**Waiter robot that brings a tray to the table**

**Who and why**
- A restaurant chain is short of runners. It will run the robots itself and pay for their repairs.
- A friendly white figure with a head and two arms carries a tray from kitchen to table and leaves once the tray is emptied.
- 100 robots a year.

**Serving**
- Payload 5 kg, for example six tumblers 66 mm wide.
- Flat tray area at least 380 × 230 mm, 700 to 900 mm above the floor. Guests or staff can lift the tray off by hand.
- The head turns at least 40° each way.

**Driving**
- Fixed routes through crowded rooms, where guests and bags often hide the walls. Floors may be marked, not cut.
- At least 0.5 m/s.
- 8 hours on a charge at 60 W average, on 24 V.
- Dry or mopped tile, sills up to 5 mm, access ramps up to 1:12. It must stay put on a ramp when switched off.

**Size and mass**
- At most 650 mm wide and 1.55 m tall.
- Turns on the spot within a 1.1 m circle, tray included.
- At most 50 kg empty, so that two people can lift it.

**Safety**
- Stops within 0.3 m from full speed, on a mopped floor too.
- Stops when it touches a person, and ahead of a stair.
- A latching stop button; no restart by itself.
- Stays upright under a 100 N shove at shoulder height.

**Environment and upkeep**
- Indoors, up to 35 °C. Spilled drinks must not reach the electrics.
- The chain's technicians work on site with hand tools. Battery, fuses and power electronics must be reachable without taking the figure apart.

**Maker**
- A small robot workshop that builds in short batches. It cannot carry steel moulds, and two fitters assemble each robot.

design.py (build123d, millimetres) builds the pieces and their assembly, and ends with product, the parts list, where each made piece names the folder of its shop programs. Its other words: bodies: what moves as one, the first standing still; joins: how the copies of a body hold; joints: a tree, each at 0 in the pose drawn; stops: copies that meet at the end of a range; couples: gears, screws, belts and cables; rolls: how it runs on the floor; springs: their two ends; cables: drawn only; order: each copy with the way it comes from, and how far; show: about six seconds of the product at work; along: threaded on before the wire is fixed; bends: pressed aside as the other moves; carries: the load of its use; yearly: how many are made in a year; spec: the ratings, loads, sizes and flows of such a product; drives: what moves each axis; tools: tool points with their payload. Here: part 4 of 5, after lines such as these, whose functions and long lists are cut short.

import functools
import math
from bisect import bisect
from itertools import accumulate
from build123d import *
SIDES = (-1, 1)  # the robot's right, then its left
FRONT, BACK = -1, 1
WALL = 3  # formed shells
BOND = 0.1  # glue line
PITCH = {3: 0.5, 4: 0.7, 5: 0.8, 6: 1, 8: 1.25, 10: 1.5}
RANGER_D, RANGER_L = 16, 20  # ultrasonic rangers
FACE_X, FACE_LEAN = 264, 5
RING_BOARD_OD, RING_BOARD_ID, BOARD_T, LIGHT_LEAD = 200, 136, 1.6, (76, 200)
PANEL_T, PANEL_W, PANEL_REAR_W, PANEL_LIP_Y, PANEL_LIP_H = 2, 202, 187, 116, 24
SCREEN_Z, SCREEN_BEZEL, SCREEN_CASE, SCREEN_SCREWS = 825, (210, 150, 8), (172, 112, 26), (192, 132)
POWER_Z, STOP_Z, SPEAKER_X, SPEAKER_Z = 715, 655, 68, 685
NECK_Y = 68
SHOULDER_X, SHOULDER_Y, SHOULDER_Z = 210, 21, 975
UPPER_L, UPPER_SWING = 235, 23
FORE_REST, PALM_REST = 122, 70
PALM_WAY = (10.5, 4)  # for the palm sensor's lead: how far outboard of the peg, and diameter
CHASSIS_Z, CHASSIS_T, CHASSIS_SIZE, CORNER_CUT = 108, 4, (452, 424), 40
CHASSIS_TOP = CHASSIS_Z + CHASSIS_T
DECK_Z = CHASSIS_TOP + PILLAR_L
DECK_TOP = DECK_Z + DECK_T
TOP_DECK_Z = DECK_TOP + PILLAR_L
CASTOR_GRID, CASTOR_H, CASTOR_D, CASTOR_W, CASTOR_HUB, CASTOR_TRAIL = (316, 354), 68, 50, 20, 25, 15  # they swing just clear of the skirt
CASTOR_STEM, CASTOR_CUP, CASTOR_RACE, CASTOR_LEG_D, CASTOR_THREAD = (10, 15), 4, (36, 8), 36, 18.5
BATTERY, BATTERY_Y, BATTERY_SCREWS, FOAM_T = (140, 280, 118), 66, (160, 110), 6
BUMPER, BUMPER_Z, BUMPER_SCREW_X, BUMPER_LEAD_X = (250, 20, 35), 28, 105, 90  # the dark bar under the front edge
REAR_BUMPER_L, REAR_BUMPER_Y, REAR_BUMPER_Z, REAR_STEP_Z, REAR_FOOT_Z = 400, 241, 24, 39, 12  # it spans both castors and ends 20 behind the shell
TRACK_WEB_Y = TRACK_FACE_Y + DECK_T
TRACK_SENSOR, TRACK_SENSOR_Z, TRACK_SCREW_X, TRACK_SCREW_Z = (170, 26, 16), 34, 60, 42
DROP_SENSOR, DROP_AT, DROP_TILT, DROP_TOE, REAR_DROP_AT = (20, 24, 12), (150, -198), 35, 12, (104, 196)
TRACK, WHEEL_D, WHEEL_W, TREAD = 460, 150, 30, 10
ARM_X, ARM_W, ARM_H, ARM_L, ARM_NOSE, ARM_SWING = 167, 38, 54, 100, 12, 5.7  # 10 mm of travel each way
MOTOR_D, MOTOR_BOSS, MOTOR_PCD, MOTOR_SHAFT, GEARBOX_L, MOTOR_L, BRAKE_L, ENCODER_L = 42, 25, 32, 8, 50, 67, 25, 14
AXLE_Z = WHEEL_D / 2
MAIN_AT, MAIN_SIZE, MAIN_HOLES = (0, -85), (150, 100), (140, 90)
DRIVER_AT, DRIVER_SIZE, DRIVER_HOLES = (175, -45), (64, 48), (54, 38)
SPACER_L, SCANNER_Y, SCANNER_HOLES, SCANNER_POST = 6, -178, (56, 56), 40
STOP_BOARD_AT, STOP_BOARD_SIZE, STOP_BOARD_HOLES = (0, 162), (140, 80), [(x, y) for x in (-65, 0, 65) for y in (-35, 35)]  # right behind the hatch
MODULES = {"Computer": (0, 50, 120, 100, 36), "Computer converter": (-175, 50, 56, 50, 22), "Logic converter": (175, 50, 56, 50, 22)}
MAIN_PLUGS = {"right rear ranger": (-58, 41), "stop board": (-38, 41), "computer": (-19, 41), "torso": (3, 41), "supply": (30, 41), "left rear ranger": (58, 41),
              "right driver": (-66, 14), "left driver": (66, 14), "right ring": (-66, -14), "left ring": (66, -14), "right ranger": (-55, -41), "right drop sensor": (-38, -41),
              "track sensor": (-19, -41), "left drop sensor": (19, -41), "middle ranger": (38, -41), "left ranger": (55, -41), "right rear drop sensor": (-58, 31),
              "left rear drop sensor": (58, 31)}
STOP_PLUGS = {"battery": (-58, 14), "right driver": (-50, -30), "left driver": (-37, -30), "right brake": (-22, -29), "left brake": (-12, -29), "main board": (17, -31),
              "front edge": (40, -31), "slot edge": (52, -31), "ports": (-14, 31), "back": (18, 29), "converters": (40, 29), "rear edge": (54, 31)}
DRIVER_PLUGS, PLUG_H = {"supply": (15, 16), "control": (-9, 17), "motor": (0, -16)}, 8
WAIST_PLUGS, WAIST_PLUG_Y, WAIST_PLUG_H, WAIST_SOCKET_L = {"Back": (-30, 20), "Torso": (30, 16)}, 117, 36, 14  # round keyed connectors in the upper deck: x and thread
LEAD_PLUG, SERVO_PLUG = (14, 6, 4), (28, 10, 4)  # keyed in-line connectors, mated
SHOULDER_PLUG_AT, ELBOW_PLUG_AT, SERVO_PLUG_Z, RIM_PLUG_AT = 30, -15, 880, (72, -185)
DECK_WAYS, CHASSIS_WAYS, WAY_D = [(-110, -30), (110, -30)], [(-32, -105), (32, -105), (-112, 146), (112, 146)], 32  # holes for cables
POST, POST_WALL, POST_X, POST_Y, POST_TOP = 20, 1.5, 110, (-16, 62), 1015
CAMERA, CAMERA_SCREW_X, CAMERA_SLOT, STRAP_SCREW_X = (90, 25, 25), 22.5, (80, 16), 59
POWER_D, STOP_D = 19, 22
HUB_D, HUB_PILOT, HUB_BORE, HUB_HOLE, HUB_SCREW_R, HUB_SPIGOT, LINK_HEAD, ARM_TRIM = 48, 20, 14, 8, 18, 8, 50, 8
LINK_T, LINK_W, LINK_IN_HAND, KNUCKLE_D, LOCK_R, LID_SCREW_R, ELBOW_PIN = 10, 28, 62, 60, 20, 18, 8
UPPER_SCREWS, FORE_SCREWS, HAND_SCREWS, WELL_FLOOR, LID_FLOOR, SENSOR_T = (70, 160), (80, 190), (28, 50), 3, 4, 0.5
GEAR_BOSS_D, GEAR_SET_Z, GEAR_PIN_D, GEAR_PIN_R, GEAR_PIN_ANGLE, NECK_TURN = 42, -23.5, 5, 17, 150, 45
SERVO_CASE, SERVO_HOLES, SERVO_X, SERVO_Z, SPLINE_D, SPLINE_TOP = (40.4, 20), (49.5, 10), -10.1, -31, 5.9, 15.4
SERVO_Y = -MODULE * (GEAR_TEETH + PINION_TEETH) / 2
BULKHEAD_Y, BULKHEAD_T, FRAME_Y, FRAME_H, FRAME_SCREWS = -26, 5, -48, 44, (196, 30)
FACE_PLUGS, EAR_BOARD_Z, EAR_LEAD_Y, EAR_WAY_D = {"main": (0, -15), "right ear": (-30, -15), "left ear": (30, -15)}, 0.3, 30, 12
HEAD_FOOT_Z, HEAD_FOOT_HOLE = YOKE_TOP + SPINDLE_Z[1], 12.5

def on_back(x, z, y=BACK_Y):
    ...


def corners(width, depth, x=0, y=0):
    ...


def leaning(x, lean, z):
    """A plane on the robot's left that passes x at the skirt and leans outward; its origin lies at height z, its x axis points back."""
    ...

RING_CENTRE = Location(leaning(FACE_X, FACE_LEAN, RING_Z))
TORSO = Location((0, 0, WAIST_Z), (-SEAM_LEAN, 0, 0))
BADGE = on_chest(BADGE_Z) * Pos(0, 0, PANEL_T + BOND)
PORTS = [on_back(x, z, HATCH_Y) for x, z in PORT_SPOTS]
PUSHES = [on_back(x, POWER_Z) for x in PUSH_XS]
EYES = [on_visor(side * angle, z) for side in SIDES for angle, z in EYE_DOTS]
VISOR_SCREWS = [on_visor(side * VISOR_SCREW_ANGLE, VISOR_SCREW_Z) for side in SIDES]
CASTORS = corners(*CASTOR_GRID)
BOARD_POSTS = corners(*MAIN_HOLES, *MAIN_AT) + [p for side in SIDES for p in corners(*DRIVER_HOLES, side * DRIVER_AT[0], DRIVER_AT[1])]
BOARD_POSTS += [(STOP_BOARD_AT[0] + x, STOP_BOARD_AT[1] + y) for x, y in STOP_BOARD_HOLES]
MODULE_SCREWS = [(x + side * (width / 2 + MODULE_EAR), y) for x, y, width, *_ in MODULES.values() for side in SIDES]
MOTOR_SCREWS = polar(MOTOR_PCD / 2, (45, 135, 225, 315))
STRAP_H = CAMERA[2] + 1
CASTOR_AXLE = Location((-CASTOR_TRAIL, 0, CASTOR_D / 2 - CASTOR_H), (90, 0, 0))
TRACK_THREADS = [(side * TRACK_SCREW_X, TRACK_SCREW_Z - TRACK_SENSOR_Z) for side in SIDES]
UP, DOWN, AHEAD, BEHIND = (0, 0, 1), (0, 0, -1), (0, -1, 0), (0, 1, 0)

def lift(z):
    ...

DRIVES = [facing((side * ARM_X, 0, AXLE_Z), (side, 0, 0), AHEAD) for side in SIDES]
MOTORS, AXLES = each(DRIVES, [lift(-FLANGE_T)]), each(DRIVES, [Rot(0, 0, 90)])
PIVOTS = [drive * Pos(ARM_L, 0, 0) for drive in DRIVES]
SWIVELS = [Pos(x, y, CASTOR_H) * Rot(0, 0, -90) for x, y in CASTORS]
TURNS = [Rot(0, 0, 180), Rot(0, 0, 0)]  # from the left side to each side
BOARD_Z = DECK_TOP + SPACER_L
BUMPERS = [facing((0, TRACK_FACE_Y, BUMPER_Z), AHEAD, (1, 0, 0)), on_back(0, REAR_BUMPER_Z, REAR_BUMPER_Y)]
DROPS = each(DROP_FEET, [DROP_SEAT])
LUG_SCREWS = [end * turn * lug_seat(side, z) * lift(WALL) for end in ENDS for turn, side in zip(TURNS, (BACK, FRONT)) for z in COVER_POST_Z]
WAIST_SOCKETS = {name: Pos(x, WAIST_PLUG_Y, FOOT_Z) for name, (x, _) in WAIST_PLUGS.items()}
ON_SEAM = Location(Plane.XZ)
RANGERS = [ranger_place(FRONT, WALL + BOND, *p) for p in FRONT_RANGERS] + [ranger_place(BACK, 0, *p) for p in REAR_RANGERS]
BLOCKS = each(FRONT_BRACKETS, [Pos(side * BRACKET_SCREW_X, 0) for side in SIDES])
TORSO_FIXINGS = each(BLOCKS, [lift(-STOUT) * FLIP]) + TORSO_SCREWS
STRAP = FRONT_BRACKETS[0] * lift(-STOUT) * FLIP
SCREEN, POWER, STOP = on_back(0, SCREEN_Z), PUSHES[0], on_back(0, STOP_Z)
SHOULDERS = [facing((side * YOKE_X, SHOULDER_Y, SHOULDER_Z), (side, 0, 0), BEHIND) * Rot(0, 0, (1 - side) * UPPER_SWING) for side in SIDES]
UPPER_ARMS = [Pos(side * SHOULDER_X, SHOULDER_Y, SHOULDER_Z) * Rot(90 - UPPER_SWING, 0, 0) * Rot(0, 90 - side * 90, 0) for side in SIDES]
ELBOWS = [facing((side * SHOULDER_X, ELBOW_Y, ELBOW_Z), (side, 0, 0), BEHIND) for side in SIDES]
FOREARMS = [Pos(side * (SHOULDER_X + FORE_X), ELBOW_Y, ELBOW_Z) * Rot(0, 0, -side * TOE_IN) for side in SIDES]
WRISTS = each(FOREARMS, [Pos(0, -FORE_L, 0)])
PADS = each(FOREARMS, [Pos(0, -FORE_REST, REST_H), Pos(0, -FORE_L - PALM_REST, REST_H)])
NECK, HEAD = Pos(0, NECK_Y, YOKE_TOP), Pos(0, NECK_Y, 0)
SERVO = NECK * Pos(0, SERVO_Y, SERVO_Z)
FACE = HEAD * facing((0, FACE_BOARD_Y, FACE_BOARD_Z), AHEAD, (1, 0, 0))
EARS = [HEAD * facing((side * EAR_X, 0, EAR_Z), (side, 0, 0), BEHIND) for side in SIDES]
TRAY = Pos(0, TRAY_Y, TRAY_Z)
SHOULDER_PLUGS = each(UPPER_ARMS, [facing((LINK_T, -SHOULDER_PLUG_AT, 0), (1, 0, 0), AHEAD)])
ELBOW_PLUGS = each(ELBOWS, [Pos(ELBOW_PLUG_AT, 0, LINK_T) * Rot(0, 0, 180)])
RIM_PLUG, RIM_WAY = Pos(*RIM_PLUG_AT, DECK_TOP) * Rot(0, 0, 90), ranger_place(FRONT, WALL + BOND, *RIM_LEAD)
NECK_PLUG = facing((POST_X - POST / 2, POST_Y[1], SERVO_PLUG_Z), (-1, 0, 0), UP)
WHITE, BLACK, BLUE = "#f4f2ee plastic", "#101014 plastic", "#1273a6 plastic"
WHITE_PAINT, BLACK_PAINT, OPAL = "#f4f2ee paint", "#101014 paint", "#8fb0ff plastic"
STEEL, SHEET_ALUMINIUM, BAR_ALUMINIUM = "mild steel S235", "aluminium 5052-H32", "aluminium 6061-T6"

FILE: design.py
MADE = [
    ("ABS", WHITE, ["Base front", "Base rear", "Torso front", "Torso rear", "Head front", "Head rear", "Side disc", "Centre disc", "Hatch", "Hatch frame", "Ring spacer",
                    "Ear disc", "Base rib", "Torso rib", "Head rib", "Shell block"]),
    ("ABS", BLUE, ["Side cover"]),
    ("ABS", BLACK, ["Chest panel"]),
    ("ABS", "#2a1416 plastic", ["Tray"]),
    ("PC", BLACK, ["Slot window"]),  # a grade that looks black and passes the scanner's infrared
    ("acrylic", BLACK, ["Visor", "Belly panel"]),  # smoked; the belly panel passes the camera's infrared
    ("acrylic", WHITE, ["Badge"]),
    ("acrylic", OPAL, ["Light ring"]),
    ("acrylic", "#3050ff plastic", ["Eye dot"]),
    ("resin", OPAL, ["Ear ring"]),
    ("PA12", WHITE_PAINT, ["Left shoulder boss", "Right shoulder boss", "Upper arm cover", "Left forearm cover", "Right forearm cover", "Left hand", "Right hand",
                           "Elbow cup", "Elbow lid", "Shoulder cap"]),
    ("PA12", BLACK_PAINT, ["Neck sleeve"]),
    ("PA12", WHITE, ["Left lower lug", "Right lower lug", "Left upper lug", "Right upper lug", "Front waist lug", "Rear waist lug", "Face frame", "Nape frame"]),
    ("acetal (POM)", WHITE, ["Spring guide"]),
    ("rubber", "#b3141e rubber", ["Tray liner"]),
    ("rubber", "black rubber", ["Cushion"]),
    ("foam", "dark grey foam", ["Battery pad"]),
    (STEEL, "dark grey paint", ["Chassis", "Foot plate", "Post", "Yoke", "Nut ring", "Shell bracket", "Front shell bracket", "Rear bracket"]),
    (STEEL, "zinc steel", ["Pivot fork", "Wheel washer", "Wheel guard", "Servo bracket", "Keeper"]),
    (SHEET_ALUMINIUM, "aluminium", ["Lower deck", "Upper deck", "Battery box", "Battery stop", "Drop bracket", "Camera strap", "Head bracket", "Upper link", "Forearm link", "Track bracket"]),
    (BAR_ALUMINIUM, "aluminium", ["Pillar", "Castor leg", "Swing arm", "Motor flange", "Shoulder hub", "Neck housing", "Bearing spacer"]),
    ("stainless steel 303", "stainless steel", ["Axle", "Pivot pin", "Travel pin", "Neck spindle"]),
    ("brass C360", "brass", ["Neck gear", "Neck pinion"]),
    ("spring steel", "spring steel", ["Spring"]),
    ("FR4", "green", ["Main board", "Driver board", "Stop board"]),
    ("FR4", "white", ["Ring board", "Ear board"]),
    ("FR4", "black", ["Face board"]),
]
FOLDERS = {"Travel pin": "pivot_pin"}
STANDARD = {
    "ISO7380 M3x5": ["Strap screw"], "ISO7380 M3x6": ["Camera screw", "Servo screw", "Drop bracket screw"],
    "ISO7380 M3x8": ["Scanner screw", "Screen screw", "Pinion screw"], "ISO7380 M3x10": ["Floor sensor screw"],
    "ISO7380 M3x12": ["Board screw"], "ISO7380 M4x6": ["Guard screw", "Battery box screw", "Module screw"], "ISO7380 M4x8": ["Visor screw"],
    "ISO7380 M4x10": ["Bumper screw", "Lug screw", "Torso screw", "Battery stop screw", "Upper arm screw", "Elbow lid screw", "Forearm screw", "Hand screw"],
    "ISO7380 M4x12": ["Guide screw"], "ISO7380 M5x8": ["Fork screw"], "ISO7380 M5x10": ["Track bracket screw"], "ISO7380 M6x12": ["Pillar screw"],
    "ISO7380 M6x16": ["Wheel screw"], "ISO7380 M10x20": ["Castor screw"],
    "ISO4762 M3x6": ["Servo bracket screw"], "ISO4762 M4x12": ["Housing screw", "Head bracket screw"], "ISO4762 M4x35": ["Head screw"],
    "ISO4762 M5x16": ["Flange screw"], "ISO4762 M6x20": ["Elbow screw"], "ISO4762 M6x110": ["Shoulder screw"], "ISO4762 M8x20": ["Foot bolt"],
    "ISO10642 M4x10": ["Cover screw"], "ISO10642 M4x12": ["Motor screw"], "ISO4026 M5x10": ["Gear set screw"],
    "TAPPING 3.5x13": ["Hatch screw"], "TAPPING 2.9x9.5": ["Face board screw"], "ROD M6x25": ["Pillar stud"], "ISO7040 M8": ["Foot nut"],
    "ISO7089 M3": ["Servo washer"], "ISO7089 M4": ["Torso washer", "Lug washer"], "ISO7089 M6": ["Shoulder washer", "Elbow washer"],
    "INSERT M4x6": ["Block insert", "Nape insert", "Visor insert"], "CLINCH M4": ["Battery box nut"],
    "ISO2338 4x8": ["Fork dowel"], "ISO2338 8x20": ["Elbow pin"], "ISO2338 5x16": ["Neck stop pin"], "MAGNET 10x3": ["Magnet"],
    "BEARING 6202": ["Axle bearing inner", "Axle bearing outer"], "BEARING 6804": ["Neck bearing inner", "Neck bearing outer"],
}
NON_MAGNETIC = ("Floor sensor screw", "Bumper screw")  # A2 stainless, as they sit at the track sensor


def thread(male, d, start, end, points=((0, 0),), pitch=None):
    return [{"male": male, "d": d, "pitch": pitch or PITCH[d], "from": [x, y, start], "to": [x, y, end]} for x, y in points]


def bought(name, material, finish, grams, threads=None, **more):
    return {"bought": name, "material": material, "finish": finish, "grams": grams, **({"threads": threads} if threads else {}), **more}


GEAR_MOTOR = "planetary gear motor 42 mm, 24 V, 80 rpm, 3.7 N m, 8 mm shaft with a 3 mm keyway, encoder, spring-applied brake 24 V"
CASTOR = "swivel castor with a threaded stem M10 x 15, 50 x 20 rubber, offset 15, 40 kg"
BUFFER = "rubber foot with stud 15 x 10, M4 x 10, 9 kg"
WHEEL = "drive wheel 150 x 30, polyurethane on an aluminium centre, 15 mm bore with keyway"
NECK_SERVO = "hobby servo standard 60 g, digital, 270 deg, 2 N m"
STOP_SWITCH = "latching emergency stop switch for a 22 mm hole, 40 mm mushroom, 2 NC"
WAIST_PINS = (14, 9)
UNITS = {
    "Gearbox": bought(GEAR_MOTOR, "steel and zinc", "steel", 350, thread(False, 4, 0, -8, MOTOR_SCREWS)),
    "Drive motor": bought(GEAR_MOTOR, "zinc steel", "grey zinc steel", 530),
    "Motor shaft": bought(GEAR_MOTOR, "steel C45", "steel", 11.8),
    "Wheel centre": bought(WHEEL, "aluminium", "aluminium", 410),
    "Tyre": bought(WHEEL, "polyurethane", "dark grey", 150),
    "Castor plate": bought(CASTOR, "zinc steel", "zinc steel", 55, thread(True, CASTOR_STEM[0], 0, CASTOR_STEM[1])),
    "Castor fork": bought(CASTOR, "zinc steel", "zinc steel", 80),
    "Castor wheel": bought(CASTOR, "rubber", "grey", 36),
    "Neck servo": bought(NECK_SERVO, "pa6, glass-filled", "black plastic", 58.8),
    "Servo output": bought(NECK_SERVO, "brass", "brass", 1.2, thread(False, 3, SPLINE_TOP, SPLINE_TOP - 4.8)),
    **dict.fromkeys(("Pivot bush", "Cable bush"), bought("flanged plain bush 10 x 12 x 10, flange 18, plastic", "filled pa6 with solid lubricant", "dark grey plastic", 0.71)),
    **dict.fromkeys(("Pivot circlip", "Travel circlip"), bought("shaft circlip DIN 471 10 x 1, groove 9.6 x 1.1", "spring steel", "blackened spring steel", 0.43, flexible=True)),
    "Axle circlip": bought("bore circlip DIN 472 35 x 1.5, groove 37 x 1.6", "spring steel", "blackened spring steel", 3.3, flexible=True),
    "Neck circlip": bought("single-turn spiral retaining ring without lugs for a 32 mm bore, 1.2 thick, groove 33.7 x 1.3", "spring steel", "blackened spring steel", 2.2, flexible=True),
    "Wheel key": bought("parallel key DIN6885 A 5 x 5 x 25, steel C45", "steel C45", "bright steel", 4.7),
    "Motor key": bought("parallel key DIN6885 A 3 x 3 x 16, steel C45", "steel C45", "bright steel", 1.1),
    "Grommet": bought("rubber grommet for a 32 mm hole in 4 mm sheet", "rubber", "black rubber", 4),
    "Edge trim": bought("rubber edge trim for 4 mm sheet, 450 long", "rubber", "black rubber", 12),
    "Slot trim": bought("self-adhesive miniature safety edge 6 x 10, 860 long, normally closed, 24 V 1 A", "rubber", "black rubber", 45),
    **dict.fromkeys(("Front waist seal", "Rear waist seal"), bought("self-adhesive silicone lip seal 7 x 6, cut to length", "silicone", "#f4f2ee rubber", 22)),
    **{name: bought(f"safety edge {length} x 20 x 35 on an aluminium rail, normally closed, 24 V 1 A", "rubber on aluminium", "black rubber", grams,
                    thread(False, 4, 0, 9, [(side * BUMPER_SCREW_X, 0) for side in SIDES])) for name, length, grams in (("Bumper", BUMPER[0], 130), ("Rear bumper", REAR_BUMPER_L, 210))},
    "Buffer": bought(BUFFER, "rubber", "black rubber", 1.53),
    "Buffer stud": bought(BUFFER, "zinc steel", "zinc steel", 2.39, thread(True, 4, 0, 10)),
    "Board spacer": bought("aluminium round spacer M3 x 6, plain, outside 6", "aluminium", "aluminium", 0.3),
    "Thermal pad": bought("soft silicone thermal gap pad 25 x 25 x 6.5, 3 W/mK, insulating, self-adhesive on one side", "silicone", "grey rubber", 11),
    "Scanner post": bought("male-female hexagon standoff M3 x 40 + 6, 5.5 across flats, brass", "brass", "brass", 8.9, thread(True, 3, -0.75, -6) + thread(False, 3, 40, 34)),
    "Cover post": bought("male-female hexagon standoff M4 x 30 + 8, 7 across flats, brass", "brass", "brass", 10.8, thread(True, 4, -1.05, -8) + thread(False, 4, 30, 22)),
    "Battery": bought("LiFePO4 battery pack 24 V 25 Ah, 140 x 280 x 118, with protection board, thermistor and a one-way charge port", "cells in an ABS case", "blue plastic", 6500),
    "Computer": bought("fanless navigation computer 12 V 15 W with speech amplifier", "aluminium", "black aluminium", 480),
    "Computer converter": bought("DC converter 24 V to 12 V 5 A", "aluminium", "aluminium", 110),
    "Logic converter": bought("DC converter 24 V to 5 V 5 A", "aluminium", "aluminium", 110),
    **{f"{name} socket": bought(f"keyed round panel socket GX{d}, {pins} pins, 5 A", "zinc", "nickel", grams, thread(True, d, 0, -9, pitch=1) + thread(True, d, 2, 9, pitch=1))
       for (name, (_, d)), pins, grams in zip(WAIST_PLUGS.items(), WAIST_PINS, (16, 10))},
    **{f"{name} plug": bought(f"keyed round cable plug GX{d}, {pins} pins, 5 A, with cable clamp", "zinc", "nickel", grams, thread(False, d, 4, 9, pitch=1))
       for (name, (_, d)), pins, grams in zip(WAIST_PLUGS.items(), WAIST_PINS, (28, 18))},
    "Back socket nut": bought("thin panel nut M20x1, hexagon 23, 3 thick, brass", "brass", "brass", 3.6, thread(False, WAIST_PLUGS["Back"][1], 0, 3, pitch=1)),
    "Lead plug": bought("keyed in-line plug and socket, 2 poles at 1.25 mm, 1 A, on a self-adhesive pad", "pa6", "white plastic", 0.3),
    "Servo plug": bought("keyed in-line servo plug and socket, 3 poles at 2.54 mm, 3 A, on a self-adhesive pad", "pa6", "black plastic", 1.2),
    "Fuse holder": bought("panel fuse holder 16 mm with a 5 A fuse", "pa6", "black plastic", 14, thread(True, 16, 0, -16, pitch=1)),
    "Breaker": bought("push-to-reset circuit breaker 10 A, 16 mm", "pa6", "black plastic", 14, thread(True, 16, 0, -16, pitch=1)),
    "Charge socket": bought("panel socket for the charger, 16 mm, 3 pins (plus, minus, drive inhibit), 7 A, with a captive cap", "zinc", "nickel", 16, thread(True, 16, 0, -16, pitch=1)),
    "Port nut": bought("thin panel nut M16x1, hexagon 19, 2.5 thick, brass", "brass", "brass", 2.4, thread(False, 16, 0, 2.5, pitch=1)),
    "Power switch": bought("latching metal push switch 19 mm, 24 V 5 A", "stainless steel", "stainless steel", 18, thread(True, POWER_D, 0, -16, pitch=1)),
    "Push switch": bought("momentary metal push switch 19 mm, 24 V 5 A", "stainless steel", "stainless steel", 18, thread(True, POWER_D, 0, -16, pitch=1)),
    "Power switch nut": bought("thin panel nut M19x1, hexagon 22, 3 thick, brass", "brass", "brass", 3.4, thread(False, POWER_D, 0, 3, pitch=1)),
    "Stop switch": bought(STOP_SWITCH, "pa6", "black plastic", 31, thread(True, STOP_D, 0, -16, pitch=1.5)),
    "Stop button": bought(STOP_SWITCH, "pa6", "red plastic", 14),
    "Stop switch nut": bought("thin panel nut M22x1.5, hexagon 27, 3 thick, brass", "brass", "brass", 6.4, thread(False, STOP_D, 0, 3, pitch=1.5)),
    "Scanner": bought("2D laser scanner 5 V 2 W, 12 m", "pc", "black plastic", 150),
    "Camera": bought("USB depth camera 5 V 2 W", "aluminium", "black aluminium", 75, thread(False, 3, 0, 7, [(side * CAMERA_SCREW_X, 0) for side in SIDES])),
    "Ranger": bought("sealed ultrasonic ranger 16 mm, 5 V, with a keyed socket at its back", "pa6", "black plastic", 8),
    "Track sensor": bought("magnetic track sensor 5 V, 8 points", "aluminium", "black aluminium", 160, thread(False, 3, 0, 7, TRACK_THREADS)),
    "Drop sensor": bought("infrared time-of-flight drop sensor 5 V, 2 m, 100 Hz", "abs", "black plastic", 8, thread(False, 3, 0, 7)),
    "Tray sensor": bought("thin-film force sensor 26 mm, 100 N", "pet", "black plastic", 0.4),
    "Palm sensor": bought("ring-shaped thin-film force sensor 26 mm with a 7.5 mm hole, 100 N", "pet", "black plastic", 0.4),
    "Screen": bought("7 inch panel touch screen 12 V 5 W", "abs and glass", "black plastic", 520, thread(False, 3, 0, 7, corners(*SCREEN_SCREWS))),
    "Speaker": bought("loudspeaker 50 mm, 8 ohm, 2 W", "steel", "black", 37),
    "Tumbler": bought("glass tumbler 66 x 70", "glass", "clear", 110, prop=True),
}
HANDS = ("right", "left")


def copies(name, count, k=0):
    """The k-th set of so many copies."""
    return [f"{name}-{k * count + n + 1}" for n in range(count)]


def sets(k, *names):
    """The k-th set of each piece: a name alone, or a name and how many make a set."""
    return [copy for name in names for copy in (copies(name, 1, k) if isinstance(name, str) else copies(*name, k))]


def joined(kind, k, host, *names):
    return [[copy, f"{host}-{k + 1}", kind] for copy in sets(k, *names)]


def axis_of(place, turn=1):
    return [round(turn * c, 4) + 0.0 for c in Plane(place).z_dir]


def point_of(place):
    return [round(c, 2) + 0.0 for c in place.position]


def put(names, way=UP, travel=60):
    return {"put": [names] if isinstance(names, str) else names, "from": list(way), "travel": travel}


def led(names, *path):
    return {"put": [names] if isinstance(names, str) else names, "path": list(path)}


def built(name, steps, *way, step=put):
    """A group that is built on the bench, and then goes in."""
    return [{"group": name, "steps": steps}, step("@" + name, *way)]


OUT_BEHIND = [0, 0, -110], [0, 250, 0]  # under the upper bracket and out through the open back


def first(*names):
    return {"put": list(names)}


def drive_steps(k):
    out, inward, hand = axis_of(DRIVES[k]), axis_of(DRIVES[k], -1), HANDS[k]
    one = lambda name: f"{name}-{k + 1}"
    keyway = list(Plane(AXLES[k]).x_dir)
    axle = [first(one("Axle")), *(put(sets(2 * k + n, "Axle bearing inner", "Axle bearing outer"), out, 70) for n in (0, 1))]
    motor = [first(*sets(k, "Gearbox", "Drive motor", "Motor shaft")), put(one("Motor key"), keyway, 20), put(one("Motor flange"), out, 40), put(copies("Motor screw", 4, k), out, 30)]
    arm = [first(one("Swing arm")), put(f"Pivot bush-{2 * k + 1}", inward, 20), put(f"Pivot bush-{2 * k + 2}", out, 20), *built(f"{hand} axle", axle, inward, 90),
           put(one("Axle circlip"), inward, 30), *built(f"{hand} motor", motor, inward, 40), put(copies("Flange screw", 4, k), inward, 30),
           put(one("Wheel key"), keyway, 20)]
    unit = [first(one("Pivot fork")), put(copies("Fork dowel", 2, k), UP, 20), *built(f"{hand} arm", arm, DOWN, 80), put(sets(k, "Pivot pin", "Travel pin"), out),
            put(sets(k, "Pivot circlip", "Travel circlip"), inward, 10), put(sets(k, "Wheel centre", "Tyre"), out, 80), put(one("Wheel washer"), out, 20),
            put(one("Wheel screw"), out, 20)]
    guard = [first(one("Wheel guard")), put(one("Spring guide"), DOWN, 70), put(one("Guide screw"), UP, 20), put(sets(k, "Buffer", "Buffer stud"), DOWN, 20)]
    return [*built(f"{hand} drive", unit, DOWN, 100), put(copies("Fork screw", 2, k), UP, 20), put(one("Spring"), UP, 40),
            *built(f"{hand} guard", guard, UP, 80), put(copies("Guard screw", 4, k))]


def bumper_steps(k):
    out, inward = axis_of(BUMPERS[k]), axis_of(BUMPERS[k], -1)
    bracket, edge = (("Track bracket-1", "Bumper-1"), ("Rear bracket-1", "Rear bumper-1"))[k]
    steps = [first(bracket), put(edge, out, 20), put(copies("Bumper screw", 2, k), inward, 20)]
    if k == 0:
        steps += [put("Track sensor-1", inward, 40), put(copies("Floor sensor screw", 2), out, 50)]
    return [*built(f"bumper {k + 1}", steps, DOWN, 120), put(copies("Track bracket screw", 2, k), DOWN, 20)]


SIDE_LUGS = [f"{hand.capitalize()} {level} lug" for hand in HANDS for level in ("lower", "upper")]


def base_steps(side):
    """One half of the base goes on last, and so comes off first: four screws behind the side covers hold it."""
    k, way, half = (side + 1) // 2, (0, side, 0), "front" if side == FRONT else "rear"
    inside, mine = (0, -side, 0), LUG_SCREWS[4 * k:4 * k + 4]
    steps = [first(f"Base {half}-1"), put([f"{half.capitalize()} waist lug-1", *sets(k, *SIDE_LUGS)], inside, 300), put(f"{half.capitalize()} waist seal-1", UP, 20)]
    if side == FRONT:
        steps += [put("Slot window-1", inside, 300), put(copies("Ranger", 3), way, 40), put("Slot trim-1", way, 60), put(copies("Base rib", 2), inside, 30)]
    else:
        steps += [put("Hatch frame-1", inside, 300), put(["Ranger-4", "Ranger-5"], way, 40), put(["Breaker-1", *copies("Fuse holder", 2), "Charge socket-1"], way, 50),
                  put(copies("Port nut", 4), inside, 50)]
    return [*built(f"base {half}", steps, way, 300), *screws_at("Lug washer", mine, 4 * k), *screws_at("Lug screw", mine, 4 * k)]


def cover_steps(k):
    face = TURNS[k] * RING_CENTRE
    out, inward = axis_of(face), axis_of(face, -1)
    cover = [first(f"Side cover-{k + 1}"), put(f"Ring spacer-{k + 1}", inward, 120), put(f"Ring board-{k + 1}", inward, 120), put(copies("Keeper", 3, k), inward, 120)]
    disc = [first(f"Side disc-{k + 1}"), put(copies("Magnet", 3, k), inward, 20)]
    return [put(copies("Cover post", 4, k), out), *built(f"{HANDS[k]} cover", cover, out, 160), put(copies("Cover screw", 4, k), out, 20),
            *(put(copy, out, 20) for copy in sets(k, "Light ring", "Centre disc")), *built(f"{HANDS[k]} disc", disc, out, 20)]


def arm_steps(k):
    out, inward, hand = axis_of(SHOULDERS[k]), axis_of(SHOULDERS[k], -1), HANDS[k].capitalize()
    one = lambda name: f"{name}-{k + 1}"
    along = lambda frame, turn: [round(turn * c, 4) + 0.0 for c in Plane(frame).y_dir]
    across = [round(-SIDES[k] * c, 4) + 0.0 for c in Plane(FOREARMS[k]).x_dir]
    upper = [first(one("Upper link")), put([one("Lead plug"), f"Lead plug-{k + 3}"], out, 20), put(one("Upper arm cover"), along(UPPER_ARMS[k], 1), 300),
             put(copies("Upper arm screw", 2, k), inward, 50)]
    fore = [first(one("Forearm link")), put(one("Elbow pin"), out, 20), put(f"{hand} forearm cover-1", along(FOREARMS[k], -1), 300), put(copies("Forearm screw", 2, k), across, 50),
            *built(f"{HANDS[k]} hand", [first(f"{hand} hand-1"), put(one("Palm sensor"), UP, 20)], along(FOREARMS[k], -1), 80), put(copies("Hand screw", 2, k), across, 50), put(one("Tray sensor"), UP, 20), put(copies("Cushion", 2, k), UP, 20),
            put(one("Elbow lid"), inward, 40), put(copies("Elbow lid screw", 2, k), inward, 50)]
    return [put(one("Shoulder hub"), out, 110), *built(f"{HANDS[k]} upper arm", upper, out, 110), put(copies("Shoulder washer", 4, k), out, 40),
            put(copies("Shoulder screw", 4, k), out, 140), put(one("Shoulder cap"), along(UPPER_ARMS[k], 1), 70),
            *built(f"{HANDS[k]} forearm", fore, [-(LINK_T + 2) * SIDES[k], 0, 0], [0, -150, 0], step=led),
            put(copies("Elbow washer", 2, k), out, 40), put(copies("Elbow screw", 2, k), out, 40), put(one("Elbow cup"), out, 80)]


def screws_at(name, places, start=0, travel=30):
    return [put(f"{name}-{start + n + 1}", axis_of(place), travel) for n, place in enumerate(places)]


RIGHT, LEFT = (-1, 0, 0), (1, 0, 0)
ORDER = [
    first("Chassis-1"), put([f"Grommet-{n}" for n in (3, 4, 5, 6)], UP, 20), *drive_steps(0), *drive_steps(1),
    put(copies("Pillar", 4), UP), put(copies("Pillar screw", 4), DOWN, 20),
    *(step for k in range(4) for step in built(f"castor {k + 1}", [first(*sets(k, "Castor plate", "Castor fork", "Castor wheel")), put(f"Castor leg-{k + 1}")], DOWN)),
    put(copies("Castor screw", 4), UP, 30), *bumper_steps(0), *bumper_steps(1), put(copies("Drop sensor", 2, 1), DOWN, 120), put(copies("Floor sensor screw", 2, 1), UP, 20),
    *built("battery box", [first("Battery box-1"), put(copies("Battery box nut", 2), AHEAD, 20)], UP, 150), put(copies("Battery box screw", 4), UP, 20),
    put(copies("Pillar stud", 4), UP, 30), *built("lower deck", [first("Lower deck-1"), put(copies("Grommet", 2), UP, 20)]), put(copies("Pillar", 4, 1), UP, 30),
    put(copies("Thermal pad", 2), UP, 20),
    put(copies("Board spacer", len(BOARD_POSTS))), put(["Main board-1", "Stop board-1", *copies("Driver board", 2)]), put(copies("Board screw", len(BOARD_POSTS)), UP, 30),
    put([f"{name}-1" for name in MODULES]), put(copies("Module screw", len(MODULE_SCREWS)), UP, 20), put("Lead plug-5", UP, 20),
    put(copies("Scanner post", 4), UP, 20), put("Scanner-1"), put(copies("Scanner screw", 4), UP, 20),
    *(step for k, place in enumerate(DROPS) for step in built(f"{HANDS[k]} drop sensor", [first(f"Drop bracket-{k + 1}"), put(f"Drop sensor-{k + 1}", axis_of(place), 20),
                                                                                          put(f"Drop bracket screw-{k + 5}", axis_of(place, -1), 20)])),
    put(copies("Drop bracket screw", 4), UP, 20),
    *built("upper deck", [first("Upper deck-1"), put("Edge trim-1", UP, 20), put(["Back socket-1", "Torso socket-1"], UP, 30),
                          put(["Back socket nut-1", "Port nut-5"], DOWN, 30)]), put(copies("Pillar screw", 4, 1), UP, 30),
    *built("torso frame", [first("Foot plate-1"), put(copies("Post", 4)),
                           *built("yoke", [first("Yoke-1"), put("Nut ring-1", LEFT, 20), put("Nut ring-2", RIGHT, 20)], UP, 100),
                           put(copies("Front shell bracket", 2), AHEAD, 150), put(copies("Shell bracket", 2), BEHIND, 150)], UP, 60),
    put(copies("Foot bolt", 4), UP, 30), put(copies("Foot nut", 4), DOWN, 20),
    put("Servo plug-1", RIGHT, 20), put("Torso plug-1", UP, 30),
    *built("torso front", [first("Torso front-1"), put(copies("Torso rib", 2), axis_of(TORSO * ON_SEAM, -1), 30),
                           *(step for n, place in enumerate(BLOCKS, 1)
                             for step in built(f"block {n}", [first(f"Shell block-{n}"), put(f"Block insert-{n}", axis_of(place, -1), 20)], axis_of(place, -1), 280))],
           [0, 0, 50], [0, -320, 0], step=led),
    *screws_at("Torso washer", TORSO_FIXINGS[:4]), *screws_at("Torso screw", TORSO_FIXINGS[:4]),
    *built("camera", [first("Camera strap-1"), put("Camera-1", AHEAD, 40), put(copies("Camera screw", 2), BEHIND, 20)], BEHIND, 350), put(copies("Strap screw", 2), BEHIND, 20),
    put("Right shoulder boss-1", RIGHT), put("Left shoulder boss-1", LEFT), *arm_steps(0), *arm_steps(1),
    put("Belly panel-1", axis_of(TORSO * Rot(90, 0, 0)), 60),
    *built("neck", [first("Neck housing-1"), put(sets(0, "Neck bearing inner", "Neck bearing outer"), UP, 90), put("Bearing spacer-1", UP, 90),
                    put(sets(1, "Neck bearing inner", "Neck bearing outer"), UP, 30), put("Neck circlip-1", UP, 20), put("Neck spindle-1", UP, 120)], UP, 80),
    led(copies("Housing screw", 3), *OUT_BEHIND),
    *built("neck gear", [first("Neck gear-1"), put("Neck stop pin-1", UP, 20)], *OUT_BEHIND, step=led), put("Gear set screw-1", BEHIND, 120),
    led("Cable bush-1", *OUT_BEHIND),
    *built("neck servo", [first("Neck servo-1", "Servo output-1"), put("Servo bracket-1", AHEAD, 60), put(copies("Servo washer", 4), UP, 40), put(copies("Servo screw", 4), UP, 40),
                          put("Neck pinion-1", UP, 30), put("Pinion screw-1", UP, 30)], *OUT_BEHIND, step=led), led(copies("Servo bracket screw", 2), *OUT_BEHIND),
    put("Back plug-1", UP, 30),
    *built("torso rear", [first("Torso rear-1"), put("Screen-1", BEHIND, 50), put(copies("Screen screw", 4), AHEAD, 20), put(copies("Speaker", 2), AHEAD, 40),
                          put(["Power switch-1", *copies("Push switch", 2)], BEHIND, 50), put(["Stop switch-1", "Stop button-1"], BEHIND, 60),
                          put([*copies("Power switch nut", 3), "Stop switch nut-1"], AHEAD, 60)],
           [0, 9.5, 46], [0, 250, 0], step=led),
    put(copies("Torso washer", 4, 1), BEHIND, 20), put(copies("Torso screw", 4, 1), BEHIND, 20),
    *built("chest", [first("Chest panel-1"), put("Badge-1", axis_of(BADGE), 20)], UP, 300),
    put("Neck sleeve-1", UP, 150), put("Head bracket-1"), put(copies("Head bracket screw", 3), UP, 20), put("Cable bush-2", UP, 20),
    *built("head rear", [first("Head rear-1"), *built("nape", [first("Nape frame-1"), put(copies("Nape insert", 4), AHEAD, 20)], AHEAD, 100)], BEHIND, 200),
    *built("head front", [first("Head front-1"), *built("face", [first("Face frame-1"), *screws_at("Visor insert", VISOR_SCREWS, travel=20), put("Face board-1", AHEAD, 20),
                                                                put(copies("Face board screw", 2), AHEAD, 20)], BEHIND, 150), put("Head rib-1", BEHIND, 30)], AHEAD, 200),
    put(copies("Head screw", 4), AHEAD, 120),
    *built("visor", [first("Visor-1"), *screws_at("Eye dot", EYES, travel=10)], AHEAD, 120), *screws_at("Visor screw", VISOR_SCREWS),
    *(step for k, way in enumerate((RIGHT, LEFT))
      for step in built(f"{HANDS[k]} ear", [first(f"Ear ring-{k + 1}"), put(f"Ear board-{k + 1}", [-c for c in way], 20), put(f"Ear disc-{k + 1}", way, 20)], way, 30)),
    *base_steps(FRONT), *base_steps(BACK), *cover_steps(0), *cover_steps(1),
    put("Battery-1", BEHIND, 340), *built("battery stop", [first("Battery stop-1"), put("Battery pad-1", AHEAD, 20)], BEHIND), put(copies("Battery stop screw", 2), BEHIND),
    put("Hatch-1", BEHIND, 40), put(copies("Hatch screw", 4), BEHIND, 20),
    *built("tray", [first("Tray-1"), put("Tray liner-1")], UP, 80), put(copies("Tumbler", 6), UP, 80),
]

# Medium-strength threadlocker goes only on screws that clamp metal to metal. It crazes ABS and acrylic: screws that touch a shell, a cover or the visor go in dry.
# Shoulders and elbows have no drives: they are set by hand to level the tray, and clamped by M6 screws of grade 8.8 in curved slots, tightened to 7 N m.
BODIES = {"base": ["Chassis-1"]}
JOINTS, JOINS, STOPS = [], [], []

for k, (side, hand) in enumerate(zip(SIDES, HANDS)):
    n, Hand = k + 1, hand.capitalize()
    BODIES |= {
        f"{hand} swing arm": sets(k, "Swing arm", ("Pivot bush", 2), "Travel pin", "Travel circlip", ("Axle bearing outer", 2), "Axle circlip", "Motor flange", "Gearbox", "Drive motor",
                                  ("Motor screw", 4), ("Flange screw", 4)),
        f"{hand} wheel": sets(k, "Axle", ("Axle bearing inner", 2), "Motor shaft", "Motor key", "Wheel key", "Wheel centre", "Tyre", "Wheel washer", "Wheel screw"),
        f"{hand} upper arm": [f"Lead plug-{n + 2}", *sets(k, "Upper link", "Upper arm cover", "Shoulder cap", ("Upper arm screw", 2), "Lead plug")],
        f"{hand} forearm": [f"{Hand} forearm cover-1", f"{Hand} hand-1", *sets(k, "Forearm link", "Elbow pin", ("Elbow washer", 2), ("Elbow screw", 2), "Elbow lid", "Elbow cup",
                                                                             ("Elbow lid screw", 2), ("Forearm screw", 2), ("Hand screw", 2), "Tray sensor", "Palm sensor", ("Cushion", 2))]}
    JOINTS += [
        {"name": f"{hand} suspension", "type": "hinge", "on": "base", "moves": f"{hand} swing arm", "at": point_of(PIVOTS[k]), "axis": [1, 0, 0], "range": [-ARM_SWING, ARM_SWING]},
        {"name": f"{hand} wheel", "type": "hinge", "on": f"{hand} swing arm", "moves": f"{hand} wheel", "at": [side * TRACK / 2, 0, AXLE_Z], "axis": [1, 0, 0]},
        {"name": f"{hand} shoulder", "type": "hinge", "on": "base", "moves": f"{hand} upper arm", "at": point_of(UPPER_ARMS[k]), "axis": [1, 0, 0], "range": [-ARM_TRIM, ARM_TRIM],
         "holds_by": [f"Upper link-{n}", f"Shoulder hub-{n}"]},
        {"name": f"{hand} elbow", "type": "hinge", "on": f"{hand} upper arm", "moves": f"{hand} forearm", "at": point_of(ELBOWS[k]), "axis": [1, 0, 0], "range": [-ARM_TRIM, ARM_TRIM],
         "holds_by": [f"Forearm link-{n}", f"Upper link-{n}"]}]
    for end in SIDES:
        STOPS += [{"joint": f"{hand} suspension", "at": end * ARM_SWING, "between": [f"Travel pin-{n}", f"Pivot fork-{n}"]},
                  {"joint": f"{hand} shoulder", "at": end * ARM_TRIM, "between": [f"Shoulder screw-{4 * n}", f"Upper link-{n}"]},
                  {"joint": f"{hand} elbow", "at": end * ARM_TRIM, "between": [f"Elbow screw-{2 * n}", f"Upper link-{n}"]}]
    JOINS += (joined("press", k, "Swing arm", ("Pivot bush", 2)) + joined("snap", k, "Swing arm", "Axle circlip") + joined("press", k, "Pivot fork", ("Fork dowel", 2))
              + joined("press", k, "Axle", ("Axle bearing inner", 2)) + joined("snap", k, "Pivot pin", "Pivot circlip") + joined("snap", k, "Travel pin", "Travel circlip")
              + joined("glue", k, "Side cover", "Light ring", "Centre disc", "Ring spacer", ("Keeper", 3)) + joined("glue", k, "Ring spacer", "Ring board")
              + joined("glue", k, "Side disc", ("Magnet", 3)) + [[*pair, "magnet"] for pair in zip(copies("Magnet", 3, k), copies("Keeper", 3, k))]
              + joined("press", k, "Forearm link", "Elbow pin") + joined("snap", k, "Elbow lid", "Elbow cup") + joined("snap", k, "Upper arm cover", "Shoulder cap")
              + joined("glue", k, "Ear ring", "Ear board", "Ear disc")
              + [[f"Ear ring-{n}", "Head rear-1", "glue"], [f"{Hand} shoulder boss-1", "Torso front-1", "glue"], [f"Tray sensor-{n}", f"{Hand} forearm cover-1", "glue"],
                 [f"Cushion-{2 * n - 1}", f"Tray sensor-{n}", "glue"], [f"Palm sensor-{n}", f"{Hand} hand-1", "glue"], [f"Cushion-{2 * n}", f"Palm sensor-{n}", "glue"],
                 [f"Lead plug-{n}", f"Upper link-{n}", "glue"], [f"Lead plug-{n + 2}", f"Upper link-{n}", "glue"]])
for k, (x, y) in enumerate(CASTORS):
    BODIES |= {f"castor fork {k + 1}": sets(k, "Castor fork"), f"castor wheel {k + 1}": sets(k, "Castor wheel")}
    JOINTS += [{"name": f"castor swivel {k + 1}", "type": "hinge", "on": "base", "moves": f"castor fork {k + 1}", "at": [x, y, CASTOR_H], "axis": [0, 0, 1]},
               {"name": f"castor wheel {k + 1}", "type": "hinge", "on": f"castor fork {k + 1}", "moves": f"castor wheel {k + 1}", "at": point_of(SWIVELS[k] * CASTOR_AXLE), "axis": [1, 0, 0]}]
BODIES |= {
    "head": sets(0, "Neck spindle", ("Neck bearing inner", 2), "Neck gear", "Neck stop pin", "Gear set screw", "Head bracket", ("Head bracket screw", 3), ("Cable bush", 2), "Head rear", "Nape frame",
                 ("Nape insert", 4), "Head front", "Head rib", "Face frame", ("Head screw", 4), "Face board", ("Face board screw", 2), ("Visor insert", 2), "Visor", ("Eye dot", 8),
                 ("Visor screw", 2), ("Ear ring", 2), ("Ear board", 2), ("Ear disc", 2)),
    "neck pinion": sets(0, "Servo output", "Neck pinion", "Pinion screw"), "stop button": ["Stop button-1"], "tray": sets(0, "Tray", "Tray liner", ("Tumbler", 6))}
JOINTS += [
    {"name": "neck", "type": "hinge", "on": "base", "moves": "head", "at": point_of(NECK), "axis": [0, 0, 1], "range": [-NECK_TURN, NECK_TURN]},
    {"name": "neck pinion", "type": "hinge", "on": "base", "moves": "neck pinion", "at": point_of(SERVO), "axis": [0, 0, 1]},
    {"name": "stop button", "type": "slide", "on": "base", "moves": "stop button", "at": point_of(STOP), "axis": [0, -1, 0], "range": [0, 4], "holds_by": ["Stop button-1", "Stop switch-1"]},
    {"name": "tray", "type": "slide", "on": "left forearm", "moves": "tray", "at": point_of(TRAY), "axis": [0, 0, 1], "range": [0, 90], "loose": True}]
# The torso frame is MAG welded with 2 mm fillets, in a jig that takes the brackets by their tapped holes, and is powder coated afterwards.
JOINS += (joined("weld", 0, "Foot plate", ("Post", 4)) + joined("weld", 0, "Yoke", ("Post", 4), ("Nut ring", 2))
          + [[copy, f"Post-{post}", "weld"] for name, posts in (("Front shell bracket", (1, 3)), ("Shell bracket", (2, 4))) for copy in copies(name, 2) for post in posts]
          + joined("glue", 0, "Base front", "Slot window", "Slot trim", *SIDE_LUGS, "Front waist lug", ("Base rib", 2), "Front waist seal")
          + joined("glue", 0, "Slot window", ("Ranger", 3))
          + [[copy, "Base rear-1", "glue"] for copy in (*sets(1, *SIDE_LUGS), "Rear waist lug-1", "Hatch frame-1", "Ranger-4", "Ranger-5", "Rear waist seal-1")]
          + [["Lead plug-5", "Lower deck-1", "glue"], ["Servo plug-1", "Post-4", "glue"]] + joined("glue", 0, "Lower deck", ("Thermal pad", 2))
          + joined("glue", 0, "Torso front", "Belly panel", "Chest panel", ("Torso rib", 2), ("Shell block", 4))
          + joined("glue", 0, "Chest panel", "Badge", "Neck sleeve") + joined("glue", 0, "Torso rear", ("Speaker", 2))
          + joined("glue", 0, "Battery stop", "Battery pad") + joined("press", 0, "Battery box", ("Battery box nut", 2)) + joined("snap", 0, "Neck housing", "Neck circlip")
          + joined("press", 0, "Neck spindle", ("Neck bearing inner", 2)) + joined("glue", 0, "Neck spindle", ("Cable bush", 2)) + joined("press", 0, "Neck gear", "Neck stop pin")
          + joined("snap", 0, "Lower deck", ("Grommet", 2)) + [[f"Grommet-{n}", "Chassis-1", "snap"] for n in (3, 4, 5, 6)] + joined("snap", 0, "Upper deck", "Edge trim")
          + joined("glue", 0, "Head rear", "Nape frame") + joined("glue", 0, "Head front", "Face frame", "Head rib") + joined("glue", 0, "Visor", ("Eye dot", 8))
          + joined("glue", 0, "Tray", "Tray liner") + joined("rests", 0, "Tray liner", ("Tumbler", 6)))
JOINS += (joined("press", 0, "Nape frame", ("Nape insert", 4)) + joined("press", 0, "Face frame", ("Visor insert", 2))
          + [[*pair, "press"] for pair in zip(copies("Block insert", 4), copies("Shell block", 4))])


def cable(d, colour, start, *points, end):
    """Leaves its first point along start and meets its last along end. A point may name the body that carries it; the others are on the base."""
    spots = [Vector(*p[:3]) for p in points]
    ways = [Vector(start), *((b - a).normalized() + (c - b).normalized() for a, b, c in zip(spots, spots[1:], spots[2:])), Vector(end)]
    return {"d": d, "finish": f"{colour} rubber",
            "through": [[p[3] if len(p) > 3 else "base", [round(c, 1) for c in spot], [round(c, 3) for c in way.normalized()]] for p, spot, way in zip(points, spots, ways)]}


def terminal(name, across=0):
    x, y, _, depth, _ = MODULES[name]
    return x + across, y - depth / 2 - 5, DECK_TOP + 10


def main_plug(name):
    return MAIN_AT[0] + MAIN_PLUGS[name][0], MAIN_AT[1] + MAIN_PLUGS[name][1], BOARD_Z + BOARD_T + PLUG_H


def driver_plug(side, name):
    return side * DRIVER_AT[0] + DRIVER_PLUGS[name][0], DRIVER_AT[1] + DRIVER_PLUGS[name][1], BOARD_Z + BOARD_T + PLUG_H


def stop_plug(name, across=0, behind=0):
    return STOP_BOARD_AT[0] + STOP_PLUGS[name][0] + across, STOP_BOARD_AT[1] + STOP_PLUGS[name][1] + behind, BOARD_Z + BOARD_T + PLUG_H


def spot(frame, x=0, y=0, z=0, body="base"):
    return *(frame * Pos(x, y, z)).position, body


def deck_way(side, dx, dy):
    """Two points that lead a cable straight up through one of the lower deck's holes."""
    return [(side * (DECK_WAYS[1][0] + dx), DECK_WAYS[1][1] + dy, DECK_Z + z) for z in (-12, 22)]


def chassis_way(side, dx, dy, end=FRONT):
    x, y = CHASSIS_WAYS[2 + end]
    return [(side * (x + dx), y + dy, CHASSIS_Z + z) for z in (-12, 16)]


def waist_way(x, y):
    return (x, y, TOP_DECK_Z - 15), (x, y, TOP_DECK_Z + 60)


def onto(x, y, z):
    """The last two points of a cable that comes down onto a plug."""
    return (x, y, z + 30), (x, y, z)


def to_stop_board(side, name, z):
    """From above one of the lower deck's holes, past the computer at height z, to a plug of the stop board."""
    return (side * 92, 10, z), (side * 70, 85, z + 6), *onto(*stop_plug(name))


def under_waist(name, across=0):
    x, y, z, _ = spot(WAIST_SOCKETS[name], across, 0, -WAIST_SOCKET_L)
    return (x, y, z - 26), (x, y, z)


def over_waist(name, x, y):
    return spot(WAIST_SOCKETS[name], x, y, WAIST_PLUG_H), spot(WAIST_SOCKETS[name], 2 * x, 2 * y, WAIST_PLUG_H + 25)


def back_loom(x, y):
    """From the back plug, with a loop of slack that lets the torso's back be lifted off and held aside."""
    return *over_waist("Back", x, y), (3 * x - 50, 40, 480 + 3 * y), (3 * x - 45, -40, 520 + 3 * y), (3 * x - 25, 10, 585 + 3 * y)


def plug_end(place, way, body="base", length=LEAD_PLUG[0]):
    return spot(place, way * length / 2, 0, LEAD_PLUG[2] / 2, body)


# Rails. 24 V: battery, 25 Ah, through the 10 A breaker to the stop board. The capped charge socket goes through its own 5 A fuse to the pack's one-way charge port, so its pins are dead.
#   Minus: one black lead of 4 mm2 from the stop board's battery plug back to the pack, and one of 1.5 mm2 from the charge socket to the charge port.
#   Control, 24 V 5 A: from the stop board through the control fuse and the power switch; 12 V 5 A for the computer and the screen; 5 V 5 A for the main board.
#   Drive rail, 24 V 8.4 A: through the stop board's relay and its soft-start transistor, in series, to both driver boards, 4.2 A each at most.
#   A diode leads what the motors give back into the battery, past both; each driver has a suppressor diode as well.
# Stop circuit. The stop switch's first contact, the front bumper, the slot's rim and the rear bumper, all normally closed, feed the relay's coil and both brakes.
#   The reset switch picks the relay up and it holds itself, so nothing starts again by itself. The transistors for the rail and the brakes need this chain, the stop switch's
#   second contact and the main board's run line; the neck servo's 5 V needs the chain too. The main board reads the chain and the voltage behind relay and transistor,
#   and doesn't start if either has stuck. A watchdog drops all of it 50 ms after the main board's last beat, or when the charger's plug ties the inhibit pin to minus.
#   The main board parks on the brakes, and stops when a driver's current or fault line tells it that the robot pushes on something that no edge has felt.
#   While the release switch is held, it feeds the brakes from the control fuse, so that the stopped robot can be pushed.
# Each wheel motor and its encoder: one six-core cable to its driver board, and eight cores from there to the main board. Each brake, 0.2 A: a two-core cable to the stop board.
# Main board, 5 V only: neck servo (2 A peak), face and ear lights, two side lights, five rangers, track sensor, four drop sensors, two pairs of tray sensors, serial line to the computer.
#   Each palm sensor's lead comes up through the forearm's hole and is soldered to the sensor there, in parallel.
#   No plug that carries 24 V fits any of its sockets.
# Computer: scanner, camera and screen on USB; two speakers in parallel on its amplifier.
# The harness parts at the waist (back plug: switches, screen and speakers; torso plug: servo, head and tray sensors), under each shoulder cap and elbow cup, at the servo,
#   and at the slot's rim. Camera, rangers and light boards have sockets of their own.
BATTERY_SOCKET = (42, BATTERY_Y + BATTERY[1] / 2 + 6, CHASSIS_TOP + BATTERY[2] - 24)
CABLES = [
    cable(5, "red", BEHIND, (36, *BATTERY_SOCKET[1:]), (16, 228, 208), (-70, 224, 222), (-104, 223, 250), (-116, 196, 268), (-131, 196, 273), spot(PORTS[1], 0, -3, -24), end=BEHIND),
    cable(3, "red", AHEAD, spot(PORTS[3], 0, -2, -20), (135, 194, 303), (135, 182, 290), spot(PORTS[2], 0, 3, -35), end=BEHIND),
    cable(3, "red", AHEAD, spot(PORTS[2], 0, -3, -35), (124, 192, 268), (109, 206, 262), (98, 223, 240), (66, 225, 210), (48, *BATTERY_SOCKET[1:]), end=AHEAD),
    cable(3, "yellow", AHEAD, spot(PORTS[3], 0, 3, -20), (112, 200, 310), (20, 193, 304), *onto(*stop_plug("ports", 2)), end=DOWN),
    cable(5, "red", AHEAD, spot(PORTS[1], 0, 3, -24), (-118, 184, 286), (-80, 176, 300), *onto(*stop_plug("battery", behind=2.5)), end=DOWN),
    cable(5, "black", BEHIND, BATTERY_SOCKET, (30, 232, 216), (-10, 214, 262), (-36, 182, 286), stop_plug("battery", behind=-2.5), end=DOWN),
    cable(3, "black", AHEAD, spot(PORTS[3], 4, 0, -20), (120, 190, 294), (92, 214, 260), (64, 228, 232), (52, *BATTERY_SOCKET[1:]), end=AHEAD),
    cable(5, "red", AHEAD, spot(PORTS[0], z=-35), (-112, 184, 314), (-40, 190, 314), *onto(*stop_plug("ports", -4)), end=DOWN),
    cable(7, "yellow", UP, stop_plug("back"), (12, 180, 292), (-12, 146, 304), *under_waist("Back", 3), end=UP),
    cable(5, "black", AHEAD, terminal("Computer", 6), (6, -26, 274), (-8, 10, 306), (-28, 80, 306), *under_waist("Back", -3), end=UP),
    cable(4, "red", UP, *back_loom(0, 2), (8, 85, 680), spot(POWER, -3, 0, -32), end=BEHIND),
    cable(3, "yellow", UP, *back_loom(-2, 1), (-34, 85, 680), spot(PUSHES[1], z=-32), end=BEHIND),
    cable(3, "yellow", UP, *back_loom(2, 1), (34, 85, 680), spot(PUSHES[2], z=-32), end=BEHIND),
    cable(4, "yellow", UP, *back_loom(0, -2), (-8, 75, 635), spot(STOP, 0, -3, -47), end=BEHIND),
    cable(3, "yellow", AHEAD, spot(POWER, 0, -4, -32), (0, 104, 698), (0, 92, 672), spot(STOP, 3, 3, -47), end=BEHIND),
    cable(5, "black", UP, *back_loom(0, 0), (-16, 60, 740), spot(SCREEN, 0, -25, -SCREEN_CASE[2]), end=BEHIND),
    cable(3, "yellow", BEHIND, spot(BUMPERS[0], BUMPER_LEAD_X), (86, -178, 32), (42, -130, 62), *chassis_way(1, -7, -5), (83, -87, 185), *deck_way(1, -8, -8),
          *to_stop_board(1, "front edge", 292), end=DOWN),
    cable(3, "yellow", AHEAD, spot(BUMPERS[1], BUMPER_LEAD_X), (-90, 200, 25), (-94, 170, 40), (-102, 146, 72), *chassis_way(-1, -5, -4, BACK), (-98, 105, 165), (-102, 20, 195),
          *deck_way(-1, 0, 9), (-92, 20, 300), (-60, 100, 306), (36, 176, 304), *onto(*stop_plug("rear edge")), end=DOWN),
    cable(2.5, "yellow", BEHIND, spot(lift(2) * RIM_WAY, z=0.5), spot(lift(2) * RIM_WAY, z=-18), (RIM_PLUG_AT[0], -212, 249), plug_end(RIM_PLUG, -1), end=BEHIND),
    cable(2.5, "yellow", BEHIND, plug_end(RIM_PLUG, 1), (80, -156, 250), (88, -110, 280), (86, -40, 312), *to_stop_board(1, "slot edge", 310), end=DOWN),
    cable(4, "red", UP, stop_plug("converters", -2), (24, 170, 312), (-70, 90, 316), (-130, 0, 300), (-180, -8, 270), terminal("Computer converter", -10), end=BEHIND),
    cable(4, "red", UP, stop_plug("converters", 2), (52, 170, 306), (88, 90, 312), (130, 0, 300), (180, -8, 270), terminal("Logic converter", 10), end=BEHIND),
    cable(5, "red", UP, *onto(*stop_plug("right driver"))[::-1], (-74, 90, 304), (-130, 10, 310), (-157, -20, 295), driver_plug(-1, "supply"), end=DOWN),
    cable(5, "red", UP, *onto(*stop_plug("left driver"))[::-1], (10, 90, 300), (130, 16, 310), (184, -20, 298), driver_plug(1, "supply"), end=DOWN),
    cable(4, "grey", UP, *onto(*stop_plug("main board"))[::-1], (0, 90, 292), (-30, -10, 294), *onto(*main_plug("stop board")), end=DOWN),
    cable(4, "orange", AHEAD, terminal("Computer converter", 10), (-145, 0, 256), (-85, -6, 256), (-54, -24, 256), terminal("Computer", -36), end=BEHIND),
    cable(4, "orange", AHEAD, terminal("Logic converter", -10), (145, -2, 266), (80, -15, 296), (38, -38, 290), main_plug("supply"), end=DOWN),
    cable(3, "grey", UP, main_plug("computer"), (-19, -37, 272), (-17, -22, 263), terminal("Computer", -15), end=BEHIND),
    cable(4, "black", AHEAD, terminal("Computer", -26), (-24, -24, 275), (-10, -70, 305), (0, SCANNER_Y + 30, DECK_TOP + SCANNER_POST + 12), end=AHEAD),
    cable(4, "black", AHEAD, terminal("Computer", -6), (-6, -24, 275), *waist_way(-6, -25), (0, -55, 600), spot(STRAP, z=STRAP_H), end=AHEAD),
    cable(3, "grey", BEHIND, (0, TRACK_WEB_Y + TRACK_SENSOR[2], TRACK_SENSOR_Z), (-8, -150, 48), *chassis_way(-1, -7, -5), (-83, -87, 185), *deck_way(-1, -8, -8), (-60, -95, 300),
          (-24, -122, 288), main_plug("track sensor"), end=DOWN),
    cable(3, "grey", BEHIND, spot(RANGERS[1], z=-RANGER_L), (4, -205, 268), (24, -178, 266), (46, -158, 282), (42, -134, 288), main_plug("middle ranger"), end=DOWN),
    cable(6, "brown", UP, *onto(*main_plug("torso"))[::-1], (14, 0, 312), (26, 70, 304), *under_waist("Torso"), end=UP),
    cable(3, "brown", UP, *over_waist("Torso", 2, 2), (80, 80, 520), (90, POST_Y[1], 820), plug_end(NECK_PLUG, -1, length=SERVO_PLUG[0]), end=UP),
    cable(3, "brown", UP, plug_end(NECK_PLUG, 1, length=SERVO_PLUG[0]), (88, 54, 930), (44, NECK_Y + SERVO_Y, 968), spot(SERVO, SERVO_X + SERVO_CASE[0] / 2, 0, -21), end=RIGHT),
    cable(4, "blue", UP, *over_waist("Torso", -2, 2), (30, 60, 560), (20, NECK_Y - 20, 880), (0, NECK_Y, 975), (0, NECK_Y, 1050), (0, NECK_Y, HEAD_FOOT_Z, "head"),
          (0, NECK_Y, HEAD_FOOT_Z + 15, "head"), (0, NECK_Y + BULKHEAD_Y, HEAD_FOOT_Z + 42, "head"), spot(FACE, *FACE_PLUGS["main"], -PLUG_H, "head"), end=AHEAD)]
for k, (side, hand) in enumerate(zip(SIDES, HANDS)):
    inward, upper, fore = (-side, 0, 0), f"{hand} upper arm", f"{hand} forearm"
    light, down_arm = TURNS[k] * Location(leaning(FACE_X, FACE_LEAN, LIGHT_LEAD[1])) * Pos(LIGHT_LEAD[0], 0), Plane(SHOULDER_PLUGS[k]).x_dir
    CABLES += [
        cable(3, "yellow", AHEAD, spot(MOTORS[k], 20, 0, -GEARBOX_L - MOTOR_L - BRAKE_L / 2, f"{hand} swing arm"), (side * 36, -78, 66), *chassis_way(side, 6, -6),
              (side * 86, -78, 185), *deck_way(side, 0, 0), *to_stop_board(side, f"{hand} brake", 286), end=DOWN),
        cable(5, "black", AHEAD, spot(MOTORS[k], 23, 0, -GEARBOX_L - MOTOR_L - BRAKE_L - ENCODER_L / 2, f"{hand} swing arm"), (side * 18, -68, 72), *chassis_way(side, 0, 6), (side * 78, -87, 180), *deck_way(side, 6, -6),
              (side * 140, -52, 302), (side * 170, -60, 294), driver_plug(side, "motor"), end=DOWN),
        cable(4, "grey", UP, driver_plug(side, "control"), (side * 150, -45, 312), (side * 90, -66, 305), main_plug(f"{hand} driver"), end=DOWN),
        cable(3, "grey", inward, spot(DROPS[k], -side * DROP_SENSOR[0] / 2, 0, 6), (side * 124, -206, 302), (side * 90, -160, 302), (side * 44, -130, 292),
              main_plug(f"{hand} drop sensor"), end=DOWN),
        cable(3, "grey", AHEAD, (side * REAR_DROP_AT[0], REAR_DROP_AT[1] - DROP_SENSOR[1] / 2, CHASSIS_Z - 8), (side * 108, 164, 88), *chassis_way(side, 3, 5, BACK),
              (side * 136, 110, 165), (side * 128, 10, 195), *deck_way(side, -1, -8), (side * 94, -48, 294), (side * 64, -54, 288), main_plug(f"{hand} rear drop sensor"), end=DOWN),
        cable(3, "grey", BEHIND, spot(RANGERS[2 * k], z=-RANGER_L), (side * 115, -180, 296), (side * 62, -134, 290), main_plug(f"{hand} ranger"), end=DOWN),
        cable(3, "grey", AHEAD, spot(RANGERS[3 + k], z=-RANGER_L), (side * 96, 175, 215), (side * 92, 40, 195), *deck_way(side, -8, 6), (side * 78, -35, 290),
              main_plug(f"{hand} rear ranger"), end=DOWN),
        cable(3, "blue", axis_of(light, -1), spot(light, z=-WALL - PANEL_T - BOARD_T - 2 * BOND - PLUG_H), spot(light, z=-35), (side * 160, side * 30, 200), *deck_way(side, 8, 6),
              (side * 100, -70, 296), (side * 72, -95, 288), main_plug(f"{hand} ring"), end=DOWN),
        cable(3, "black", UP, *back_loom(2 * side, -2), (side * 62, 90, 650), spot(on_back(side * SPEAKER_X, SPEAKER_Z), z=-WALL - BOND - 16), end=BEHIND),
        cable(2.5, "grey", UP, *over_waist("Torso", 2 * side, -2), (side * 70 + 10, 40, 620), (side * 72, SHOULDER_Y, 930), spot(SHOULDERS[k], z=-12), spot(SHOULDERS[k], z=40),
              spot(UPPER_ARMS[k], 8, 0, 0, upper), spot(UPPER_ARMS[k], 17, -9, 0, upper), plug_end(SHOULDER_PLUGS[k], -1, upper), end=down_arm),
        cable(2.5, "grey", down_arm, plug_end(SHOULDER_PLUGS[k], 1, upper), spot(UPPER_ARMS[k], 15, -110, 0, upper), spot(UPPER_ARMS[k], 13.5, 45 - UPPER_L, -6 * side, upper),
              spot(ELBOWS[k], 10, 7 * side, 13, upper), plug_end(ELBOW_PLUGS[k], -1, upper), end=AHEAD),
        cable(2.5, "grey", AHEAD, plug_end(ELBOW_PLUGS[k], 1, upper), spot(ELBOWS[k], -44, 0, 13, fore), spot(FOREARMS[k], 11 * side, 35 - FORE_REST, 12, fore),
              spot(FOREARMS[k], side, 3 - FORE_REST, 22, fore), spot(PADS[2 * k], z=-SENSOR_T, body=fore), end=UP),
        cable(2, "grey", DOWN, spot(PADS[2 * k], y=-2.5, z=-SENSOR_T, body=fore), spot(FOREARMS[k], 0, -5.5 - FORE_REST, 23, fore), spot(FOREARMS[k], 6 * side, -185, 20, fore),
              spot(WRISTS[k], 11 * side, -3, 15, fore), spot(WRISTS[k], PALM_WAY[0] * side, 4 - PALM_REST, 2, fore), spot(WRISTS[k], PALM_WAY[0] * side, 0.3 - PALM_REST, 12, fore),
              spot(PADS[2 * k + 1], PALM_WAY[0] * side, z=-SENSOR_T, body=fore), end=UP),
        cable(2.5, "blue", BEHIND, spot(FACE, *FACE_PLUGS[f"{hand} ear"], -PLUG_H, "head"), spot(HEAD, side * 14, -52, 1206, "head"), spot(HEAD, side * 7, BULKHEAD_Y, 1197, "head"),
              spot(HEAD, side * 35, 12, 1202, "head"), spot(HEAD, side * 45, 85, 1215, "head"), spot(HEAD, side * 80, 70, 1245, "head"), spot(EARS[k], EAR_LEAD_Y, 0, -26, "head"),
              spot(EARS[k], EAR_LEAD_Y, 0, EAR_BOARD_Z - PLUG_H, "head"), end=(side, 0, 0))]
